**Kick-off: bucket dolly for car washing**

Valeters and home users carry a full wash bucket round a car, or drag it and spill it. We want a bucket dolly: a low carrier on casters that the bucket stands in, pushed by hand or foot. Plan for 50,000 a year.

**What it carries.** The common 20 litre bucket: base 265 mm across, sides leaning out 3 degrees, 21 kg when full. It must drop in and lift straight out with nothing to undo, and be held sideways to at least 60 mm above its base. Allow three times the full weight for dropping and leaning, with no permanent set.

**Where it works.** On wet floors with shampoo and grit, and with no maintenance. Spilt water must run out. Wash bays have drains: with one wheel hanging over a drain, a full bucket must still stand on a level floor, whichever way the wheels point.

**Size.** Everything stays within a 500 mm circle with the wheels at any heading, and under 180 mm high. It weighs no more than 1.6 kg, so that it can be hung up with one hand. Nothing but the wheels may come closer than 8 mm to the floor.

**Parking.** It is parked and released by foot, with no more than 100 N. Parked with a full bucket on a level, soapy floor, it must resist a 25 N push.

**Extras.** Users want to hang a cloth and brushes with handles up to 10 mm thick round the rim.

**Who makes it.** We are a mid-sized maker of garage and garden equipment. We have welding, tube bending, turning, presses, plastics moulding and painting. Our suppliers cover castings, extrusions, wire goods, cold-formed parts, heat treatment, plating, springs, fasteners and complete casters.

The designer's answer:

**One wheel over a drain**

A full bucket weighs 21 × 9.81 = 206 N, so the design load is about 620 N. The drain settles the layout before strength does. A trailing caster puts its wheel off its stem, and the wheel may point inward. With four casters, losing one leaves the line between two opposite stems running through the centre. Once those two wheels trail away from the drain, the centre is outside the support, however large the circle. Four casters therefore fail at any size.

With five, the two neighbours of the lost caster stand at 72 degrees to it. On a 167.5 mm stem radius with 22 mm of trail, the support edge is 167.5 × cos 72° − 22 = 30 mm beyond the centre. The bucket can sit 6 mm off centre, which leaves 24 mm. Stems under the bucket, at say 120 mm, would leave only 9 mm. So the stems go outside the bucket, in five pods on the tray's wall.

A stiff tray on an uneven floor can stand on three wheels. With the worst headings and the bucket off centre, one wheel then takes 54% of the load, or 335 N. I size every caster for 400 N.

The wheels are 50 mm. A 75 mm wheel would lift the bucket by 25 mm and leave at most 67 mm of wall under the 180 mm limit, little more than the 60 mm asked for.

**A light seat that drains**

A pressed steel pan would need five brackets joined on, and a coating on the cut edges of every drain and slot. One PP injection moulding has all of that in it, and 50,000 a year justifies the mould. It must pull straight, so every hollow opens downward or upward.

The opening is 277 mm across at the floor and leans out 2 degrees, so the 265 mm base is led in and has 6 mm of room a side. The floor is 88 mm above the ground and the rim is at 159.5 mm. Twenty slots divide the rim into tabs. They are 12.5 mm wide at the foot and widen upward, for cloths and brush handles.

The ring between the opening and the 309 mm outside would weigh 0.8 kg if solid, half the allowance. I core it from below to walls of about 2 to 3 mm.

The floor is five 45 mm spokes, one to each pod, with drain windows between them. Under 620 N spread over the bucket's base, a spoke sees about 5.7 N·m at the windows' inner edge. A bare strip 45 × 3 mm has a section modulus of 68 mm³ and would see 84 MPa, far past PP's yield of about 25 MPa. Three ribs, 2.2 mm thick and 16 mm deep, raise the modulus to about 580 mm³ and bring the stress to 10 MPa. That is with five equal shares, held at the tray's wall. On three wheels, 335 N at one stem would put 335 × 0.1075 = 36 N·m, less 4 for the load on the spoke itself, into a spoke without help from the ring. That is 55 MPa, so the ring's share must be worked out before release, and the ribs thickened if it is too small.

**A swivel made from sheet**

At 250,000 casters a year we can fill our own tools, and then mounting height and pedal clearance are ours to set. The fork is drawn from 1.5 mm DC01 steel. The wheel pushes up 22 mm from the stem's axis, but the upper ball row has a radius of only 13 mm, so one row alone would let the fork tip. A second row, at 9.4 mm radius under a step in the crown, holds up its far side with 400 × (22 − 13) / (13 + 9.4) = 160 N. Two pressed caps close the rows. The crown and caps are case hardened for the balls, while the legs stay soft.

Stem, collar, spanner hexagon and kingpin are one cold-headed piece. The trail puts 400 × 22 = 8.8 N·m into its thread. An M10's core sees 165 MPa; an M8's would see 330 MPa, so M10 it is. The stem screws into a bought brass insert in the pod. The tray's inner wall and floor ribs stop at 69 mm, level with the hexagon's top, so a spanner up to 6 mm thick reaches it from under the floor.

The wheel is a PP centre with a PP-based TPE tyre moulded over it. It runs dry on a 6 mm rivet, at 400 / (6 × 22.8) = 2.9 MPa.

**Parking on soap**

A shoe on the tread would have the longest lever, but it needs its own pivots in the fork, bears on a soft gritty tyre and shifts as the tyre wears. I squeeze the hub between the legs instead. The braked fork is then the plain one with a single extra slot. The price is a short friction radius.

A rocking pedal sits on the axle outside one leg. Three noses on it ride up 1 mm ramps on a cam plate keyed to that leg. The lift pulls on the rivet, draws the legs in over the end float and flattens a disc spring. The pedal then settles 11 degrees past the crests, where the spring keeps it. At rest there the lift is 0.85 mm: 0.45 mm closes the float, some 0.35 mm goes into the spring and the rest squeezes the hub, for about 460 N. Bending the legs takes some 60 N of that, and I count on 400 N at the hub.

At a friction of 0.25, a wheel holds 2 × 400 × 0.25 × 5.3 / 25 = 42 N at the tread, and half of that when soapy. PP creeps under the squeeze, and I estimate 16 N will be left on soap. One braked wheel would miss 25 N; two give 32 N. They are not on neighbouring pods.

Released, the pedal's back wing is up 30 degrees and its rounded belly is 10.2 mm off the floor. The front tread reaches 37 mm from the axle, and its underside lies 5 mm above the axle's line, so its tip is 25 − 37 × sin 30° + 5 × cos 30° = 10.8 mm off the floor. In use the tip sinks further: 0.6 mm through the play at the pedal's stop, 0.5 mm as the swivel's play lets the fork tip, 0.3 mm through the play on the axle, and an estimated 0.6 mm as a full bucket flattens the most loaded tyre. That leaves 8.8 mm, and the belly, nearer the axle, keeps about as much. With the underside only 2.5 mm above the axle's line, the tip would come down to 6.7 mm.

**Putting it together**

1. Press the hot inserts into the tray.
2. Stand the stem upside down. Add the upper cap, greased balls, fork, second row and lower cap, then rivet the kingpin. The lower cap seats on a shoulder that leaves 0.3 mm of play, so riveting can't jam the bearing.
3. Mould the tyre over the centre and put the wheel between the legs. On a braked caster, grease the ramps and set cam plate, pedal and spring against the leg. Then push the axle through.
4. On a plain caster, roll the axle's tail down to a stop, so the legs aren't drawn in. On a braked one, roll it while a pad presses the stack with 550 N, pedal on its crests. That takes up the tolerances.
5. Put a split washer and then a plain one on each stem, and screw the casters in until the split washer is flat.

**Against the brief**

- *Bucket fit and removal:* met. It has 6 mm of room a side at the floor, and nothing to undo.
- *Held sideways to 60 mm:* met, about 70 mm. An empty bucket can still be pulled over.
- *Three times the weight:* to be tested. The hub's 2.9 MPa on the axle is far under PP's yield. The floor isn't shown to hold on three wheels, nor the stem thread, whose 165 MPa leaves out the tightening. I haven't worked the fork's crown, the pods' ribs or the tabs under a leaning bucket by hand. These sums are due before release.
- *One wheel over a drain:* met at standstill, with 24 mm in hand.
- *500 mm circle:* met, 467 mm with a pedal swung outward.
- *Height:* met, 159.5 mm.
- *Mass:* met, about 1.4 kg.
- *Floor clearance:* met as drawn, 10.2 mm under the released pedal when empty, and an estimated 8.8 mm with a full bucket and all play taken up. Tyre wear and the pedal's forming tolerance come off the last 0.8 mm and have still to be added up.
- *Pedal force:* to be tested. With treads that reach 29.5 mm from the axle, I estimate 47 to 75 N while the ramps are greased, and about 120 N if they run dry. That would miss 100 N, and nobody will regrease them. Both treads therefore reach 37 mm, a quarter further. That brings the force to 38 to 60 N with grease and 120 / 1.25 = 96 N without, too near the limit to trust an estimated friction, so it is to be measured on ramps without grease. A caster that trails inward, or sideways with its pedal on the inner side, also has its pedal mostly hidden under the tray, so the dolly must first be rolled a little to bring it out. Whether the buyer takes that as parking by foot is still to be asked. The release tread lies beside the stem, at least partly under the tray at most headings, so freeing it by foot is to be tested.
- *25 N when parked:* to be tested. The brakes should give 32 N, but each tyre carries only about 44 N and needs a friction of 0.28 on the soapy floor. The swivels stay free, so the dolly can shuffle before it holds. If the tyres slide, more casters need the brake.
- *Cloth and brushes:* a 10 mm handle fits between the tabs, which stand 12.5 mm apart at the foot. How well a brush stays there while the dolly rolls is to be tested.
- *Water and grit:* the floor drains through its windows, but a bucket covers them. Water in the gap round its base must then seep under it, so how well that runs out is to be tested. If it stays, the floor needs drains at the wall. The bearings have grease and overlapping caps but no seals, so their life is to be tested. So is rust, as grit will wear the zinc off ramps and treads.

Two more trade-offs remain, and one open point. The tyre is over 7 mm thick, which is slow to cool. The insert holes have no draft, because they must grip. The braked leg is highly stressed at the corner of its slot and may take a slight set, which would first slacken the hold on the released pedal and then cost a little of the float. That stress must be worked out, and the slot's 0.3 mm corners made rounder if the leg yields.

design.py (build123d, millimetres) builds the pieces and their assembly, and ends with product, the parts list, where each made piece names the folder of its shop programs. Its other words: bodies: what moves as one, the first standing still; joins: how the copies of a body hold; joints: a tree, each at 0 in the pose drawn; flexible: thin and springy; stops: copies that meet at the end of a range; followers: pushed along until they touch; rolls: how it runs on the floor; springs: their two ends; order: each copy with the way it comes from, and how far; show: about six seconds of the product at work; set: formed after fitting; along: threaded on before the wire is fixed; limbs: a latch, tab or flap that bends as part of its piece; carries: the load of its use; yearly: how many are made in a year; spec: the ratings, loads, sizes and flows of such a product.

FILE: design.py
"""Bucket dolly: a moulded tray with a castellated rim on five swivel casters, two with a side brake."""
from math import cos, degrees, radians, sin, tan

from build123d import *

# Tray; heights are above the ground
BASE_Z, SHOULDER_Z, TOP_Z = 65, 125, 159.5
RING_R, SHOULDER_R, DRAFT, RIB_DRAFT = 154.5, 9, 1, 0.6
BORE_R, BORE_DRAFT = 138.5, 2  # at the floor; takes the 265 base of a 20 litre bucket
TABS, TAB_R, TAB_CORNER, TAB_EDGE = 20, 149, 3.5, 1.8
SLOT_Z, SLOT_W, SLOT_DRAFT, SLOT_R = SHOULDER_Z + 0.3, 12.5, 3, 2.2
PODS, POD_ANGLE = 5, 90  # the first pod and its caster, at the back
POD_END, POD_W, POD_DRAFT, POD_CORNER, POD_EDGE, POD_BLEND = 186, 48, 3, 13, 10, 7
STEM_CIRCLE_R, POD_Z, POD_SLOPE = 167.5, 111, 14  # where the stems stand, and the roof over them
WALL, TAB_WALL, RIB, BOSS_RIB, ROOT_R = 2.5, 2, 1.2, 2, 0.8  # ring, tabs and pods are hollow from below
FOOT_Z = 69  # inner wall and ribs end here, so that a spanner 6 thick reaches each stem from under the floor
FLOOR_Z, FLOOR_T, FLOOR_RIB = 88, 3, 2.2  # floor with three ribs under each spoke
WINDOW_IN, WINDOW_OUT, WINDOW_CORNER, SPOKE_W = 60, 105, 3, 45  # drain windows
SPRUE_D, SPRUE_RING_R, SPRUE_RING_T = 3.8, 8, 3.5  # the sprue's stub under the floor, and the ring in which the ribs meet
BOSS_D, BOSS_BORE = 21, 13
INSERT_D, INSERT_L = 13.5, 16  # the boss's hole; the insert's knurl, 14 across, melts into it and is drawn plain
FLAT_D, FLAT_BORE, FLAT_T = 20, 10.5, 2  # ISO 7089 M10 under the insert
LOCK_D, LOCK_BORE, LOCK_T, LOCK_SPLIT = 18.1, 10.2, 2.2, 1  # DIN 127 B M10, pressed flat from 4.4; it locks the stem
BOSS_Z = FOOT_Z + LOCK_T + FLAT_T

# Wheel
WHEEL_D, WHEEL_W, TREAD_CROWN, TREAD_EDGE, SEAM_R = 50, 21, 0.8, 1, 0.15
RIM_D, RIM_W, RECESS_D, HUB_D = 34.5, 20, 27, 13
HUB_BORE, HUB_DRAFT, HUB_LEAD = 6.2, 0.5, 0.8  # one pin cores the bore from end to end, so that it lies on the axle all along
WHEEL_RIBS, WHEEL_RIB_T, WHEEL_RIB_W = 6, 1.4, 14
WEB, KEY_D, KEY_W, KEYS, KEY_GAP = 2.5, 41, 2.5, 12, 5  # web, and the notched ridge that keys the tyre
AXLE_D, AXLE_HOLE, AXLE_HEAD_D, AXLE_HEAD_H = 6, 6.2, 9.5, 2
ROLL_D, ROLL_H, ROLL_R, HOLLOW_D, HOLLOW_CONE = 8, 1.8, 0.8, 4, 1  # the axle's rolled tail
HOLLOW_SINK = 1  # the hollow reaches into the leg, so that the tail also rolls down on a short stack

# Fork; a caster's origin is on the ground under its stem, and its wheel trails toward +x
OFFSET, AXLE_Z, CROWN_Z, TAIL_Z, SKIRT_Z = 22, WHEEL_D / 2, 57.5, 56.5, 49
SHEET, FORK_W, SKIRT_R, NOSE_R = 1.5, 28, 18, 7.5
FRONT_RAKE, BACK_RAKE = 46, 13  # the legs' edges, from upright
FORK_EDGE, FORK_BLEND = 3, 1.5
END_FLOAT = 0.6  # the hub runs between the legs; outlasts 0.1 on the hub and 0.3 on fork and rivet
HUB_L = FORK_W - 2 * SHEET - END_FLOAT

# Swivel bearing: a row of balls on each side of a step in the crown
BALL_D, UPPER_BALLS, LOWER_BALLS, UPPER_R, STEP_ANGLE, CROWN_HOLE = 3.5, 21, 15, 13, 46, 13
CAP_T, CAP_BEND, CAP_LIP = 1.5, 3, 0.8
SWIVEL_PLAY = 0.3  # under the lower row, so that riveting can't jam the bearing
UPPER_DISH, UPPER_WRAP, LOWER_DISH, LOWER_WRAP = 40, 87, 50, 30  # degrees that each cap reaches round its balls, inward and outward
TRACK = BALL_D / 2 + 0.02
UPPER_Z = CROWN_Z + TRACK
LOWER_R = UPPER_R - (2 * TRACK + SHEET) * sin(radians(STEP_ANGLE))
LOWER_Z = UPPER_Z - (2 * TRACK + SHEET) * cos(radians(STEP_ANGLE))
COLLAR_Z = UPPER_Z + TRACK + CAP_T - (TRACK + CAP_BEND) * (1 - cos(radians(UPPER_DISH)))
SEAT_Z = LOWER_Z - SWIVEL_PLAY - TRACK + (TRACK + CAP_BEND) * (1 - cos(radians(LOWER_DISH)))
THREAD_D, THREAD_PITCH, THREAD_L, THREAD_CHAMFER = 10, 1.5, 20, 1  # M10 x 20 caster stem
COLLAR_D, COLLAR_T, HEX_AF = 19, 1.2, 14  # the collar backs the upper cap, and the hexagon reaches up into the pod
KINGPIN_D, TAIL_D, KINGPIN_HEAD_D, KINGPIN_HEAD_H, PIN_PLAY = 9, 7, 10, 1.6, 0.2

# Brake. Three noses pressed into the pedal ride up greased ramps on the cam plate, over their crests and down against a stop.
# The lift pulls on the rivet, which draws the legs in over the end float and flattens a disc spring under its head by two thirds.
# The rivet is rolled down to the stack while a pad holds the spring at 550 N with the pedal on its crests, which takes up all tolerances.
PEDAL_L, PEDAL_BELLY, PEDAL_HUMP, HUMP_SLOPE, PEDAL_T, PEDAL_BLEND = 58, 11.5, 9.3, 8, 2, 6
WING_ROOT, WING_X, WING_Y, WING_W, WING_R, BEND_R = 14, 32, 4, 15.5, 5, 1
BRAKE_OFF, BRAKE_ON, OVER_CENTRE = 30, -11, 11  # degrees that the back wing is raised at each stop, and that it turns on past the crests
LOBES, LOBE_ANGLE, LOBE_HALF, LOBE_IN, LOBE_OUT = 3, 30, 21, 4, 9.2  # noses and ramps
CAM_T, CAM_R, CAM_LIFT, NOSE_H = 1.5, 9.5, 1, 1.3
LUG_Y, LUG_W, LUG_L, EAR_R, EAR_W = 9.4, 9, 3.8, 13.5, 4.5  # a lug under the pedal stops edgewise on two ears of the cam plate
STOP_PLAY = 0.2  # the trimmed edges of lug and ear may each stand 0.1 proud
RELIEF = 1.5  # notches beside that lug
PEG_ANGLE, PEG_X, PEG_W, PEG_L, PEG_PLAY = 105, 9.7, 6, 1.8, 0.1  # a folded peg keys the cam plate in a slot of the leg
SPRING_D, SPRING_T, SPRING_H = 18, 0.7, 1.25  # disc spring, 510 N at 0.41 and flat at 0.55
SNUG = 0.15  # the rivet is shorter than the free stack: the legs give so much, and keep the released pedal still with 14 N
FLEX_Z = SKIRT_Z - 1
LEG_FLEX = degrees(END_FLOAT / 2 / (FLEX_Z - AXLE_Z))
CAM_AT = -FORK_W / 2 - CAM_T
PEDAL_AT = CAM_AT - NOSE_H - PEDAL_T
HEAD_AT = PEDAL_AT - SPRING_H + SNUG
BRAKE_GRIP = FORK_W / 2 - HEAD_AT

HEADINGS = [230, 195, 248, 299, 352]  # the way each wheel trails, from the back caster round to the left
BRAKED = [1, 3]
PLAIN = [k for k in range(PODS) if k not in BRAKED]
UP = (Align.CENTER, Align.CENTER, Align.MIN)


def lean(height, angle):
    return height * tan(radians(angle))


def bore_r(z):
    return BORE_R + lean(z - FLOOR_Z, BORE_DRAFT)


def tray_skin(inset):
    """The drum with its pods blended in; with an inset, the room under that skin."""
    with BuildPart() as pod:
        with BuildSketch(Plane.XY.offset(BASE_Z)):
            with Locations((POD_END - POD_W, 0)):
                RectangleRounded(2 * (POD_W - inset), POD_W - 2 * inset, POD_CORNER - inset)
        extrude(amount=SHOULDER_Z - BASE_Z, taper=POD_DRAFT)
        split(bisect_by=Plane(Pos(STEM_CIRCLE_R, 0, POD_Z) * Rot(0, POD_SLOPE, 0)).offset(-inset), keep=Keep.BOTTOM)
        split(bisect_by=Plane.YZ.offset(BORE_R))
        fillet(pod.faces().sort_by(Axis.Z)[-1].edges().sort_by(Axis.X)[1:], POD_EDGE - inset)
    with BuildPart() as skin:
        with BuildSketch(Plane.XY.offset(BASE_Z)):
            Circle(RING_R - inset)
        extrude(amount=SHOULDER_Z - BASE_Z - inset, taper=DRAFT)
        fillet(skin.edges().sort_by(Axis.Z)[-1], SHOULDER_R - inset)
        with PolarLocations(0, PODS, POD_ANGLE):
            add(pod.part)
        fillet([e for e in skin.edges(Select.NEW) if e.center().Z > BASE_Z + 1], POD_BLEND + inset)
    return skin.part


def tray_bowl():
    """The bucket's seat, and the tabs that rise from its wall."""
    with BuildPart() as bowl:
        with BuildSketch(Plane.XZ) as section:
            Polygon((0, BASE_Z), (TAB_R + lean(SLOT_Z - BASE_Z, DRAFT), BASE_Z), (TAB_R - lean(TOP_Z - SLOT_Z, DRAFT), TOP_Z),
                    (bore_r(TOP_Z), TOP_Z), (BORE_R, FLOOR_Z), (0, FLOOR_Z), align=None)
            fillet(section.vertices().group_by(Axis.Y)[1].sort_by(Axis.X)[-1], WALL)
        revolve(axis=Axis.Z)
        with BuildSketch(Plane.YZ.offset(BORE_R - WALL), mode=Mode.PRIVATE) as slot:
            mouth = SLOT_W / 2 + lean(TOP_Z - SLOT_Z, SLOT_DRAFT)
            Polygon((-SLOT_W / 2, SLOT_Z), (SLOT_W / 2, SLOT_Z), (mouth, TOP_Z), (-mouth, TOP_Z), align=None)
            fillet(slot.vertices().group_by(Axis.Y)[0], SLOT_R)
        cutter = extrude(slot.sketch, RING_R - BORE_R, mode=Mode.PRIVATE)
        with PolarLocations(0, TABS, POD_ANGLE + 180 / TABS):
            add(cutter, mode=Mode.SUBTRACT)
        fillet(bowl.edges().group_by(Axis.Z)[-1].filter_by(GeomType.LINE), TAB_CORNER)
        fillet(bowl.edges().group_by(Axis.Z)[-1].filter_by(GeomType.CIRCLE), TAB_EDGE)
    return bowl.part


def tray_outside():
    with BuildPart() as outside:
        add(tray_skin(0))
        Cylinder(TAB_R - WALL, TOP_Z, align=UP, mode=Mode.SUBTRACT)
        add(tray_bowl())
    return outside.part


def ring_room():
    """What the core takes out of ring, tabs and pods, round their ribs and bosses."""
    foot_w = 2 * BORE_R * tan(radians(180 / TABS)) - SLOT_W - 2 * TAB_WALL + 2 * lean(SHOULDER_R, SLOT_DRAFT)
    with BuildPart() as tab:
        with BuildSketch(Plane.YZ.offset(BORE_R - WALL)):
            with Locations((0, SHOULDER_Z - SHOULDER_R)):
                Trapezoid(foot_w, TOP_Z - WALL - SHOULDER_Z + SHOULDER_R, 90 - SLOT_DRAFT, align=(Align.CENTER, Align.MIN))
        extrude(amount=RING_R - BORE_R)
        Cone(TAB_R - TAB_WALL + lean(SHOULDER_Z, DRAFT), TAB_R - TAB_WALL - lean(TOP_Z - SHOULDER_Z, DRAFT), TOP_Z, align=UP, mode=Mode.INTERSECT)
    with BuildPart() as room:
        add(tray_skin(WALL))
        with PolarLocations(0, TABS, POD_ANGLE):
            add(tab.part)
        with Locations((0, 0, FOOT_Z)):
            Cone(bore_r(FOOT_Z) + WALL, bore_r(TOP_Z) + WALL, TOP_Z - FOOT_Z, align=UP, mode=Mode.SUBTRACT)
        with BuildSketch(Plane.XY.offset(FOOT_Z)):
            with PolarLocations(TAB_R, TABS, POD_ANGLE + 180 / TABS):
                Rectangle(2 * (TAB_R - BORE_R), RIB)
        with BuildSketch(Plane.XY.offset(BOSS_Z)):
            with PolarLocations(STEM_CIRCLE_R, PODS, POD_ANGLE):
                Rectangle(2 * (STEM_CIRCLE_R - BORE_R), BOSS_RIB)
                Rectangle(RIB, POD_W)
                Circle(BOSS_D / 2)
                Circle(BOSS_BORE / 2, mode=Mode.SUBTRACT)
        extrude(amount=TOP_Z - BASE_Z, taper=-RIB_DRAFT, mode=Mode.SUBTRACT)
        with Locations((0, 0, BOSS_Z)), PolarLocations(STEM_CIRCLE_R, PODS, POD_ANGLE):
            Cylinder(INSERT_D / 2, INSERT_L, align=UP)
    return room.part


def windows(lip):
    with BuildSketch() as openings:
        Circle(WINDOW_OUT + lip)
        Circle(WINDOW_IN - lip, mode=Mode.SUBTRACT)
        with PolarLocations(BORE_R / 2, PODS, POD_ANGLE):
            Rectangle(BORE_R, SPOKE_W - 2 * lip, mode=Mode.SUBTRACT)
    return openings.sketch


def floor_pocket(outline):
    with BuildPart() as pocket:
        extrude(outline, FLOOR_Z - FLOOR_T - FOOT_Z)
        fillet(pocket.edges().filter_by(Axis.Z), 2 * ROOT_R)
        draft(pocket.faces().sort_by(Axis.Z)[1:-1], Plane.XY.offset(FOOT_Z), DRAFT)
        fillet(pocket.edges().group_by(Axis.Z)[-1], ROOT_R)
    return pocket.part


def floor_room():
    """The drain windows, and the pockets between the floor's lips and ribs."""
    fork_x = (SPOKE_W - FLOOR_RIB) / 2 / tan(radians(180 / PODS))  # where the edge ribs of two spokes meet
    with BuildSketch(Plane.XY.offset(FOOT_Z)) as pockets:
        Circle(BORE_R)
        add(windows(FLOOR_RIB), mode=Mode.SUBTRACT)
        with PolarLocations(BORE_R, PODS, POD_ANGLE):
            Rectangle(2 * BORE_R, FLOOR_RIB, mode=Mode.SUBTRACT)
            with GridLocations(0, SPOKE_W - FLOOR_RIB, 1, 2):
                Rectangle(2 * (BORE_R - fork_x), FLOOR_RIB, mode=Mode.SUBTRACT)
        with PolarLocations(0, PODS, POD_ANGLE + 180 / PODS):
            Rectangle(fork_x / cos(radians(180 / PODS)), FLOOR_RIB, align=(Align.MIN, Align.CENTER), mode=Mode.SUBTRACT)
        Circle(SPRUE_RING_R + SPRUE_RING_T, mode=Mode.SUBTRACT)
    with BuildPart() as room:
        with BuildSketch(Plane.XY.offset(FOOT_Z)):
            Circle(SPRUE_RING_R)
            Circle(SPRUE_D / 2, mode=Mode.SUBTRACT)
        extrude(amount=FLOOR_Z - FLOOR_T - FOOT_Z, taper=DRAFT)
        fillet(room.edges().group_by(Axis.Z)[-1], ROOT_R)
        with BuildSketch(Plane.XY.offset(FOOT_Z)) as openings:
            add(windows(0))
            fillet(openings.vertices(), WINDOW_CORNER)
        extrude(amount=FLOOR_Z - FOOT_Z, taper=DRAFT)
        add([floor_pocket(outline) for outline in pockets.sketch.faces()])
    return room.part


def make_tray():
    with BuildPart() as tray:
        add(tray_outside())
        add(ring_room(), mode=Mode.SUBTRACT)
        add(floor_room(), mode=Mode.SUBTRACT)
    return tray.part


def make_insert():
    with BuildPart() as insert:
        Cylinder(INSERT_D / 2, INSERT_L, align=UP)
        Hole(THREAD_D / 2)
    return insert.part


def make_lock_washer():
    with BuildPart() as washer:
        add(make_washer(LOCK_D, LOCK_BORE, LOCK_T))
        Box(LOCK_D, LOCK_SPLIT, LOCK_T, align=(Align.MIN, Align.CENTER, Align.MIN), mode=Mode.SUBTRACT)
    return washer.part


def make_stem():
    """Thread, hexagon, collar and kingpin in one; the kingpin's end is riveted over the lower cap."""
    tip, neck, rivet = FOOT_Z + THREAD_L, FOOT_Z + THREAD_PITCH, SEAT_Z - CAP_T
    with BuildPart() as stem:
        with BuildSketch(Plane.XZ) as section:
            Polygon((0, rivet - KINGPIN_HEAD_H), (KINGPIN_HEAD_D / 2, rivet - KINGPIN_HEAD_H), (KINGPIN_HEAD_D / 2, rivet), (TAIL_D / 2, rivet),
                    (TAIL_D / 2, SEAT_Z), (KINGPIN_D / 2, SEAT_Z), (KINGPIN_D / 2, neck), (THREAD_D / 2, neck), (THREAD_D / 2, tip), (0, tip), align=None)
            fillet(section.vertices().group_by(Axis.Y)[0].sort_by(Axis.X)[-1], KINGPIN_HEAD_H / 2)
            chamfer(section.vertices().group_by(Axis.Y)[-1].sort_by(Axis.X)[-1], THREAD_CHAMFER)
        revolve(axis=Axis.Z)
        with BuildSketch(Plane.XY.offset(COLLAR_Z)):
            RegularPolygon(HEX_AF / 2, 6, major_radius=False)
        extrude(amount=FOOT_Z - COLLAR_Z)
        with Locations((0, 0, COLLAR_Z)):
            Cylinder(COLLAR_D / 2, COLLAR_T, align=UP)
    return stem.part


def race_cap(ball, side, dish, wrap, hole, lip):
    """A pressed cap whose track lies over (side 1) or under (side -1) the row of balls."""
    mid = TRACK + CAP_T / 2
    with BuildPart() as cap:
        with BuildSketch(Plane.XZ):
            with BuildLine():
                crest = Vector(ball) + (0, side * mid)
                outer = JernArc(crest, (1, 0), mid, -side * wrap)
                Line(outer @ 1, outer @ 1 + (outer % 1) * lip)
                inner = JernArc(crest, (-1, 0), mid, side * dish)
                bend = JernArc(inner @ 1, inner % 1, CAP_BEND - CAP_T / 2, -side * dish)
                Line(bend @ 1, (0, (bend @ 1).Y))
            trace(line_width=CAP_T)
        revolve(axis=Axis.Z)
        if hole:
            Cylinder(hole / 2, BASE_Z, align=UP, mode=Mode.SUBTRACT)
    return cap.part


def make_upper_cap(hole=KINGPIN_D + PIN_PLAY, lip=CAP_LIP):
    return race_cap((UPPER_R, UPPER_Z), 1, UPPER_DISH, UPPER_WRAP, hole, lip)


def make_lower_cap(hole=TAIL_D + PIN_PLAY, lip=CAP_LIP):
    """Its rim rises past the balls to shut them in, and is trimmed along the axis."""
    with BuildPart() as cap:
        add(race_cap((LOWER_R, LOWER_Z - SWIVEL_PLAY), -1, LOWER_DISH, LOWER_WRAP, hole, lip + CAP_T))
        Cylinder(LOWER_R + TRACK + lip, BASE_Z, align=UP, mode=Mode.INTERSECT)
    return cap.part


def make_ball():
    with BuildPart() as ball:
        Sphere(BALL_D / 2)
    return ball.part


def fork_form(inset):
    """The fork's outside before it is trimmed; with an inset of one sheet, its inside."""
    with BuildPart() as tail:
        Box(2 * OFFSET, FORK_W - 2 * inset, TAIL_Z - inset, align=(Align.MIN, Align.CENTER, Align.MIN))
        fillet(tail.edges().filter_by(Axis.X).group_by(Axis.Z)[-1], FORK_EDGE - inset)
    with BuildPart() as form:
        with BuildSketch(Plane.XZ):
            with BuildLine():
                skirt = FilletPolyline((SKIRT_R - inset, 0), (SKIRT_R - inset, CROWN_Z - inset), (UPPER_R, CROWN_Z - inset), radius=FORK_EDGE - inset)
                upper = JernArc(skirt @ 1, (-1, 0), TRACK + inset, -STEP_ANGLE)
                lower = JernArc(upper @ 1, upper % 1, TRACK + SHEET - inset, STEP_ANGLE)
                Polyline(lower @ 1, (0, (lower @ 1).Y), (0, 0), skirt @ 0)
            make_face()
        revolve(axis=Axis.Z)
        add(tail.part)
        fillet([e for e in form.edges(Select.NEW) if e.center().Z > 1], FORK_BLEND + inset)
    return form.part


def leg_outline():
    """The fork from the side."""
    with BuildSketch() as outline:
        with BuildLine():
            nose = CenterArc((OFFSET, AXLE_Z), NOSE_R, 180 + FRONT_RAKE, 180 - FRONT_RAKE + BACK_RAKE)
            front = PolarLine(nose @ 0, SKIRT_Z - (nose @ 0).Y, 90 + FRONT_RAKE, length_mode=LengthMode.VERTICAL)
            back = PolarLine(nose @ 1, BASE_Z - (nose @ 1).Y, 90 + BACK_RAKE, length_mode=LengthMode.VERTICAL)
            Polyline(back @ 1, (-2 * SKIRT_R, BASE_Z), (-2 * SKIRT_R, SKIRT_Z), front @ 1)
        make_face()
    return outline.sketch


def make_fork():
    with BuildPart() as fork:
        add(fork_form(0))
        add(fork_form(SHEET), mode=Mode.SUBTRACT)
        with BuildSketch(Plane.XZ):
            add(leg_outline())
            with Locations((OFFSET, AXLE_Z)):
                Circle(AXLE_HOLE / 2, mode=Mode.SUBTRACT)
        extrude(amount=FORK_W, both=True, mode=Mode.INTERSECT)
        Cylinder(CROWN_HOLE / 2, BASE_Z, align=UP, mode=Mode.SUBTRACT)
    return fork.part


def peg_slot():
    """The slot in the braked leg, seen along the axle."""
    depth = BEND_R + CAM_T
    with BuildSketch() as slot:
        with Locations((OFFSET, AXLE_Z)), PolarLocations(PEG_X + depth / 2, 1, PEG_ANGLE):
            RectangleRounded(depth + 6 * PEG_PLAY, PEG_W + 2 * PEG_PLAY, 3 * PEG_PLAY)
    return slot.sketch


def make_brake_fork():
    with BuildPart() as fork:
        add(make_fork())
        with BuildSketch(Plane.XZ):
            add(peg_slot())
        extrude(amount=-FORK_W, mode=Mode.SUBTRACT)
    return fork.part


def make_wheel_centre():
    with BuildPart() as centre:
        with BuildSketch(Plane.XZ) as section:
            hub, rim = lean(HUB_L / 2, DRAFT), lean(RIM_W / 2, DRAFT)
            Polygon((0, 0), (KEY_D / 2, 0), (KEY_D / 2, KEY_W / 2), (RIM_D / 2 + rim, KEY_W / 2), (RIM_D / 2, RIM_W / 2),
                    (RECESS_D / 2, RIM_W / 2), (RECESS_D / 2 - rim, WEB / 2), (HUB_D / 2 + hub, WEB / 2), (HUB_D / 2, HUB_L / 2),
                    (0, HUB_L / 2), align=None)
            fillet(section.vertices().filter_by_position(Axis.Y, WEB / 2, WEB / 2), ROOT_R)
        revolve(axis=Axis.Z)
        with BuildSketch():
            with PolarLocations((HUB_D + RECESS_D) / 4, WHEEL_RIBS, 180 / WHEEL_RIBS):
                Rectangle((RECESS_D - HUB_D) / 2 + 2, WHEEL_RIB_T)
        extrude(amount=WHEEL_RIB_W / 2, taper=DRAFT)
        with BuildSketch():
            with PolarLocations(KEY_D / 2, KEYS, 180 / KEYS):
                Circle(KEY_GAP / 2)
        extrude(amount=KEY_W / 2, taper=-SLOT_DRAFT, mode=Mode.SUBTRACT)
        mirror(about=Plane.XY)
        Cone(HUB_BORE / 2 + lean(HUB_L, HUB_DRAFT), HUB_BORE / 2, HUB_L, mode=Mode.SUBTRACT)
        chamfer(centre.edges(Select.LAST).filter_by(GeomType.CIRCLE), HUB_LEAD)
    return centre.part

def tyre_outside():
    with BuildPart() as tyre:
        with BuildSketch(Plane.XZ) as section:
            with BuildLine():
                edge_r, lip_r = WHEEL_D / 2 - TREAD_CROWN, (RIM_D + WHEEL_W - RIM_W) / 2
                ThreePointArc((edge_r, -WHEEL_W / 2), (WHEEL_D / 2 - SEAM_R, 0), (edge_r, WHEEL_W / 2))
                Polyline((edge_r, WHEEL_W / 2), (lip_r, WHEEL_W / 2), (RIM_D / 2, RIM_W / 2), (RIM_D / 2, -RIM_W / 2),
                         (lip_r, -WHEEL_W / 2), (edge_r, -WHEEL_W / 2))
            make_face()
            fillet(section.vertices().group_by(Axis.X)[-1], TREAD_EDGE)
            with Locations((WHEEL_D / 2 - SEAM_R, 0)):
                Circle(SEAM_R)  # the mould's seam round the tread
        revolve(axis=Axis.Z)
    return tyre.part


def make_tyre():
    with BuildPart() as tyre:
        add(tyre_outside())
        add(make_wheel_centre(), mode=Mode.SUBTRACT)
    return tyre.part


def make_washer(outside=FLAT_D, bore=FLAT_BORE, thickness=FLAT_T):
    with BuildPart() as washer:
        Cylinder(outside / 2, thickness, align=UP)
        Hole(bore / 2)
    return washer.part

def axle_dome():
    return Edge.make_tangent_arc((0, -AXLE_HEAD_H), (1, 0), (AXLE_HEAD_D / 2, -AXLE_HEAD_H / 2))


def make_axle(grip=FORK_W):
    """Semi-tubular rivet: the head lies below z = 0, the rolled tail above the grip."""
    with BuildPart() as axle:
        with BuildSketch(Plane.XZ) as section:
            with BuildLine():
                dome = axle_dome()
                add(dome)
                Polyline(dome @ 1, (AXLE_HEAD_D / 2, 0), (AXLE_D / 2, 0), (AXLE_D / 2, grip), (ROLL_D / 2, grip), (ROLL_D / 2, grip + ROLL_H),
                         (HOLLOW_D / 2, grip + ROLL_H), (HOLLOW_D / 2, grip - HOLLOW_SINK), (0, grip - HOLLOW_SINK - HOLLOW_CONE), dome @ 0)
            make_face()
            fillet(section.vertices().group_by(Axis.Y)[-1], ROLL_R)
        revolve(axis=Axis.Z)
    return axle.part


def make_brake_axle():
    return make_axle(BRAKE_GRIP)


def lobes(height, angle, inset):
    """Humps round the axle that widen with the radius, so that nose and ramp meet along a line; with an inset, the pits behind them."""
    shrink = inset / 3
    with BuildPart() as lobe:
        for r in (LOBE_IN - 1, LOBE_OUT + 1):
            half = lean(r, LOBE_HALF) - shrink
            with BuildSketch(Plane.YZ.offset(r)):
                with BuildLine():
                    arch = Bezier((-half, 0), (0, 2 * height), (half, 0))
                    Line(arch @ 1, arch @ 0)
                make_face()
        loft()
        with BuildSketch(Plane.XZ):
            with Locations((-(LOBE_IN + LOBE_OUT) / 2, 0)):
                Triangle(a=LOBE_OUT - LOBE_IN - 2 * shrink, B=45, C=45, align=(Align.CENTER, Align.MIN))
        revolve(axis=Axis.Z, mode=Mode.INTERSECT)
    return Compound([place * lobe.part for place in PolarLocations(0, LOBES, angle)])


def pedal_form(inset):
    """What lies behind the pedal's inner face before it is trimmed; with an inset of one sheet, behind its outer face."""
    face, bend = PEDAL_T - inset, BEND_R + PEDAL_T - inset
    with BuildPart() as form:
        with BuildSketch(Plane.XY.offset(face)) as plan:
            Circle(LUG_Y + bend)
            with Locations((0, WING_Y + bend)):
                Rectangle(2 * (WING_X + 2 * WING_R), 2 * PEDAL_BELLY + bend, align=(Align.CENTER, Align.MAX))
            fillet(plan.vertices().group_by(Axis.Y)[-1].sort_by(Axis.X)[1:-1], PEDAL_BLEND + inset)
        extrude(amount=-WING_W - WING_R - face)
        fillet(form.edges().group_by(Axis.Z)[-1].filter_by_position(Axis.Y, WING_Y, PEDAL_L), bend)
        with BuildSketch(Plane.YZ):
            with BuildLine():
                wall, top = -LUG_Y - BEND_R - inset, 2 * LUG_L + face
                fold = JernArc((-LUG_Y, face), (-1, 0), BEND_R + inset, -90)
                Polyline(fold @ 1, (wall, top), (WING_Y - 2 * PEDAL_BELLY, top), (WING_Y - 2 * PEDAL_BELLY, face), fold @ 0)
            make_face()
        extrude(amount=(LUG_W + RELIEF) / 2, both=True)
        add(Pos(0, 0, face) * lobes(NOSE_H, LOBE_ANGLE, inset))
    return form.part


def pedal_outline():
    """The pedal along the axle: belly and hump, the wings' place at both ends, and the lug between its notches."""
    with BuildSketch() as outline:
        with BuildLine():
            belly = TangentArc((0, -PEDAL_BELLY), (PEDAL_L / 2, WING_Y - 1), tangent=(1, 0))
            hump = CenterArc((0, 0), PEDAL_HUMP, 90, -HUMP_SLOPE)
            flank = PolarLine(hump @ 1, WING_ROOT - (hump @ 1).X, -HUMP_SLOPE, length_mode=LengthMode.HORIZONTAL)
            Polyline(belly @ 1, (PEDAL_L, WING_Y - 1), (PEDAL_L, (flank @ 1).Y), flank @ 1)
            mirror(about=Plane.YZ)
        make_face()
        Rectangle(LUG_W, 2 * PEDAL_BELLY, align=(Align.CENTER, Align.MAX))
        with Locations((0, -LUG_Y - BEND_R - PEDAL_T)), GridLocations(LUG_W + RELIEF, 0, 2, 1):
            SlotCenterToCenter(2 * (BEND_R + PEDAL_T), RELIEF, rotation=90, mode=Mode.SUBTRACT)
        Circle(AXLE_HOLE / 2, mode=Mode.SUBTRACT)
    return outline.sketch


def pedal_top():
    """The pedal from above, with its two treads."""
    with BuildSketch() as top:
        with BuildLine():
            end = CenterArc((WING_X, PEDAL_T - WING_W + WING_R), WING_R, 233, 187)
            FilletPolyline(end @ 0, (WING_ROOT, -BEND_R), (0, -BEND_R), radius=2 * WING_R)
            Polyline((0, -BEND_R), (0, PEDAL_T + LUG_L), (PEDAL_L / 2, PEDAL_T + LUG_L), (PEDAL_L / 2, -BEND_R), end @ 1)
        make_face()
        mirror(about=Plane.YZ)
    return top.sketch


def make_pedal():
    """Its outer face lies on z = 0; the wings fold down, and noses and lug stand up toward the leg."""
    with BuildPart() as pedal:
        add(pedal_form(0))
        add(pedal_form(PEDAL_T), mode=Mode.SUBTRACT)
        extrude(pedal_outline(), WING_W, both=True, mode=Mode.INTERSECT)
        extrude(Plane.XZ * pedal_top(), PEDAL_L, both=True, mode=Mode.INTERSECT)
    return pedal.part


def cam_form(inset):
    """What lies behind the cam plate's ramps before it is trimmed; with an inset of one sheet, behind its back."""
    bend = BEND_R + CAM_T - inset
    with BuildPart() as form:
        with Locations((PEG_X + bend, 0, inset)):
            Box(3 * EAR_R + bend, 4 * EAR_R, EAR_R - inset, align=(Align.MAX, Align.CENTER, Align.MIN))
        fillet(form.edges().group_by(Axis.X)[-1].sort_by(Axis.Z)[0], bend)
        add(Pos(0, 0, inset) * lobes(CAM_LIFT, LOBE_ANGLE + BRAKE_ON + OVER_CENTRE - PEG_ANGLE, inset).mirror(Plane.XY))
    return Rot(0, 0, PEG_ANGLE) * form.part


def cam_outline():
    """A disc with an ear for each stop, and the peg."""
    with BuildSketch() as outline:
        for stop, side in ((BRAKE_OFF, 1), (BRAKE_ON, -1)):
            with Locations(Rot(0, 0, stop) * Pos(side * ((LUG_W + EAR_W) / 2 + STOP_PLAY), -EAR_R / 2)):
                Rectangle(EAR_W, EAR_R)
        Circle(EAR_R, mode=Mode.INTERSECT)
        Circle(CAM_R)
        with PolarLocations(PEG_X, 1, PEG_ANGLE):
            Rectangle(PEG_X, PEG_W)
        fillet(outline.vertices(), CAM_T / 3)
        Circle(AXLE_HOLE / 2, mode=Mode.SUBTRACT)
    return outline.sketch


def make_cam_plate():
    """The ramps stand down from z = 0 toward the pedal, and the peg folds up into the leg."""
    with BuildPart() as plate:
        add(cam_form(0))
        add(cam_form(CAM_T), mode=Mode.SUBTRACT)
        extrude(cam_outline(), CAM_T + PEG_L, both=True, mode=Mode.INTERSECT)
    return plate.part


def make_disc_spring():
    """Its bore bears on the rivet's head, and its rim on the pedal."""
    with BuildPart() as spring:
        with BuildSketch(Plane.XZ):
            Polygon((AXLE_HOLE / 2, 0), (SPRING_D / 2, SPRING_H - SPRING_T), (SPRING_D / 2, SPRING_H), (AXLE_HOLE / 2, SPRING_T), align=None)
        revolve(axis=Axis.Z)
    return spring.part


stems = [Rot(0, 0, POD_ANGLE + 360 / PODS * k) * Pos(STEM_CIRCLE_R, 0, 0) for k in range(PODS)]
casters = [Pos(stem.position) * Rot(0, 0, heading) for stem, heading in zip(stems, HEADINGS)]
axles = [caster * Pos(OFFSET, 0, AXLE_Z) * Rot(90, 0, 0) for caster in casters]  # z runs from the rivet's head to its tail


def row(count, radius, z):
    return [Rot(0, 0, 360 / count * k) * Pos(radius, 0, z) for k in range(count)]


if __name__ == "__main__":
    insert, stem, upper_cap, lower_cap, ball = make_insert(), make_stem(), make_upper_cap(), make_lower_cap(), make_ball()
    fork, centre, tyre = make_fork(), make_wheel_centre(), make_tyre()
    brake_fork, cam_plate, pedal, spring = make_brake_fork(), make_cam_plate(), make_pedal(), make_disc_spring()
    axle, brake_axle, lock_washer, stem_washer = make_axle(), make_brake_axle(), make_lock_washer(), make_washer()
    assembly = Compound(children=[
        Location() * make_tray(),  # Tray-1
        *[at * Pos(0, 0, BOSS_Z) * insert for at in stems],  # Insert
        *[at * Pos(0, 0, FOOT_Z + LOCK_T) * stem_washer for at in stems],  # Stem washer
        *[at * Pos(0, 0, FOOT_Z) * lock_washer for at in stems],  # Lock washer
        *[at * stem for at in stems],  # Stem
        *[at * upper_cap for at in stems],  # Upper cap
        *[at * lower_cap for at in stems],  # Lower cap
        *[at * place * ball for at in casters for place in row(UPPER_BALLS, UPPER_R, UPPER_Z) + row(LOWER_BALLS, LOWER_R, LOWER_Z)],  # Ball
        *[casters[k] * fork for k in PLAIN],  # Fork
        *[casters[k] * brake_fork for k in BRAKED],  # Brake fork
        *[at * centre for at in axles],  # Wheel centre
        *[at * tyre for at in axles],  # Tyre
        *[axles[k] * Pos(0, 0, CAM_AT) * cam_plate for k in BRAKED],  # Cam plate
        *[axles[k] * Pos(0, 0, PEDAL_AT) * Rot(0, 0, BRAKE_OFF) * pedal for k in BRAKED],  # Brake pedal
        *[axles[k] * Pos(0, 0, PEDAL_AT - SPRING_H) * spring for k in BRAKED],  # Disc spring
        *[axles[k] * Pos(0, 0, HEAD_AT) * brake_axle for k in BRAKED],  # Brake axle
        *[axles[k] * Pos(0, 0, -FORK_W / 2) * axle for k in PLAIN],  # Axle
    ])

bodies, order = {"tray": []}, [{"put": ["Tray-1"]}]
joins, joints, stops, limbs, followers, springs = [], [], [], [], [], []
above, below = [0, 0, 1], [0, 0, -1]
for k, at in enumerate(axles):
    n, hub, across, head_side = k + 1, list(at.position), list(at.z_axis.direction), list(-at.z_axis.direction)
    balls = [f"Ball-{k * (UPPER_BALLS + LOWER_BALLS) + i + 1}" for i in range(UPPER_BALLS + LOWER_BALLS)]
    m = (BRAKED if k in BRAKED else PLAIN).index(k) + 1
    yoke, rivet = (f"Brake fork-{m}", f"Brake axle-{m}") if k in BRAKED else (f"Fork-{m}", f"Axle-{m}")
    bodies[f"fork {n}"] = [yoke, rivet, *balls]
    bodies[f"wheel {n}"] = [f"Wheel centre-{n}", f"Tyre-{n}"]
    joins += [[f"Insert-{n}", "Tray-1", "press"],  # pushed in hot, so that the plastic flows into its knurl
              [f"Stem-{n}", f"Lower cap-{n}", "stake"], [rivet, yoke, "stake"], [f"Tyre-{n}", f"Wheel centre-{n}", "overmould"]]
    joints += [{"name": f"swivel {n}", "type": "hinge", "on": "tray", "moves": f"fork {n}", "at": [*list(stems[k].position)[:2], CROWN_Z], "axis": above},
               {"name": f"wheel {n}", "type": "hinge", "on": f"fork {n}", "moves": f"wheel {n}", "at": hub, "axis": across}]
    steps = [{"put": [f"Stem-{n}"]},
             *[{"put": put, "from": below, "travel": 50} for put in ([f"Upper cap-{n}"], balls[:UPPER_BALLS], [yoke], balls[UPPER_BALLS:], [f"Lower cap-{n}"])],
             {"group": f"wheel {n}", "steps": [{"put": [f"Wheel centre-{n}"]},
                                               {"put": [f"Tyre-{n}"], "from": across, "travel": 25}]},
             {"put": [f"@wheel {n}"], "from": below, "travel": 50}]
    if k in BRAKED:
        cam, lever, disc, travel = f"Cam plate-{m}", f"Brake pedal-{m}", f"Disc spring-{m}", [BRAKE_ON - BRAKE_OFF, 0]
        bodies[f"fork {n}"] += [cam, disc]
        bodies[f"pedal {n}"] = [lever]
        joints.append({"name": f"brake {n}", "type": "turn-slide", "on": f"fork {n}", "moves": f"pedal {n}", "at": hub, "axis": across,
                       "range": {"turn": travel, "slide": [-CAM_LIFT, 0]}, "holds_by": [lever, cam]})
        stops += [{"joint": f"brake {n}.turn", "at": end, "between": [lever, cam]} for end in travel]
        limbs.append({"name": f"leg {n}", "of": yoke, "box": [[-SKIRT_R, 0, 0], [2 * OFFSET, FORK_W, FLEX_Z]], "with": [cam],
                      "at": list((casters[k] * Pos(OFFSET, FORK_W / 2, FLEX_Z)).position), "axis": list(-casters[k].x_axis.direction), "range": [0, LEG_FLEX]})
        followers += [{"joint": f"leg {n}", "between": [cam, lever], "toward": -1}, {"joint": f"brake {n}.slide", "between": [lever, cam], "toward": 1}]
        springs.append({"copy": disc, "from": [f"fork {n}", list((at * Pos(0, 0, PEDAL_AT - SPRING_H)).position)],
                        "to": [f"pedal {n}", list((at * Pos(0, 0, PEDAL_AT)).position)]})
        steps += [{"put": [copy], "from": head_side, "travel": 15} for copy in (cam, lever, disc)]
    steps += [{"put": [rivet], "from": head_side, "travel": 50},
              *[{"put": [copy], "from": above, "travel": 25} for copy in (f"Lock washer-{n}", f"Stem washer-{n}")]]
    order += [{"put": [f"Insert-{n}"], "from": below, "travel": 25}, {"group": f"caster {n}", "steps": steps},
              {"put": [f"@caster {n}"], "from": below, "travel": 25}]  # screwed in until the lock washer is flat

ZINC = "zinc steel"
product = {
    "name": "Bucket dolly",
    "yearly": 50000,
    "pieces": {
        "Tray": {"folder": "tray", "material": "PP", "finish": "#39424e plastic"},
        "Stem": {"folder": "stem", "material": "cold-heading steel C10C", "finish": ZINC, "set": True,
                 "threads": [{"male": True, "d": THREAD_D, "pitch": THREAD_PITCH, "from": [0, 0, FOOT_Z + THREAD_PITCH], "to": [0, 0, FOOT_Z + THREAD_L]}]},
        "Upper cap": {"folder": "upper_cap", "material": "steel DC01", "finish": ZINC},
        "Lower cap": {"folder": "lower_cap", "material": "steel DC01", "finish": ZINC},
        "Fork": {"folder": "fork", "material": "steel DC01", "finish": ZINC},
        "Brake fork": {"folder": "brake_fork", "material": "steel DC01", "finish": ZINC},
        "Cam plate": {"folder": "cam_plate", "material": "steel DC01", "finish": ZINC},
        "Wheel centre": {"folder": "wheel_centre", "material": "PP", "finish": "black plastic"},
        "Tyre": {"folder": "tyre", "material": "TPE", "finish": "black plastic"},  # 90 Shore A, a PP-based grade that fuses to the centre
        "Axle": {"folder": "axle", "material": "cold-heading steel C10C", "finish": ZINC, "set": True},
        "Brake axle": {"folder": "brake_axle", "material": "cold-heading steel C10C", "finish": ZINC, "set": True},
        "Brake pedal": {"folder": "brake_pedal", "material": "steel DC01", "finish": ZINC},
        "Insert": {"bought": "knurled heat-set insert M10 x 16, for a 13.5 hole", "material": "brass", "finish": "brass", "grams": 10,
                   "threads": [{"male": False, "d": THREAD_D, "pitch": THREAD_PITCH, "from": [0, 0, 0], "to": [0, 0, INSERT_L]}]},
        "Disc spring": {"bought": "disc spring 18 x 6.2 x 0.7, 1.25 high, to DIN 2093", "material": "stainless spring steel 301", "finish": "steel", "grams": 1.2, "flexible": True},
        "Lock washer": {"bought": "split lock washer DIN 127 B M10", "material": "spring steel", "finish": ZINC, "grams": 2.5},
        "Stem washer": {"bought": "ISO7089 M10"},
        "Ball": {"bought": "BALL 3.5"},
    },
    "bodies": bodies, "joins": joins, "joints": joints, "stops": stops, "limbs": limbs, "followers": followers, "springs": springs, "order": order,
    "rolls": {"along": [0, 1, 0], "wheels": [[f"wheel {k + 1}", f"Tyre-{k + 1}"] for k in range(PODS)]},
    "show": [{"move": {f"swivel {k + 1}": (450 - heading) % 360 - 180 for k, heading in enumerate(HEADINGS)}, "seconds": 1.5},
             {"move": {"roll": 300}, "seconds": 2.5},
             {"move": {f"brake {k + 1}.turn": BRAKE_ON - BRAKE_OFF for k in BRAKED}, "seconds": 1},
             {"move": {f"brake {k + 1}.turn": 0 for k in BRAKED}, "seconds": 1}],
    "carries": [{"on": ["Tray-1"], "newtons": 620}],  # three full buckets
    "spec": {"size": [None, None, TOP_Z], "grams": 1400,
             "loads": [{"joint": f"brake {k + 1}.turn", "newtons": 100} for k in BRAKED]},
}
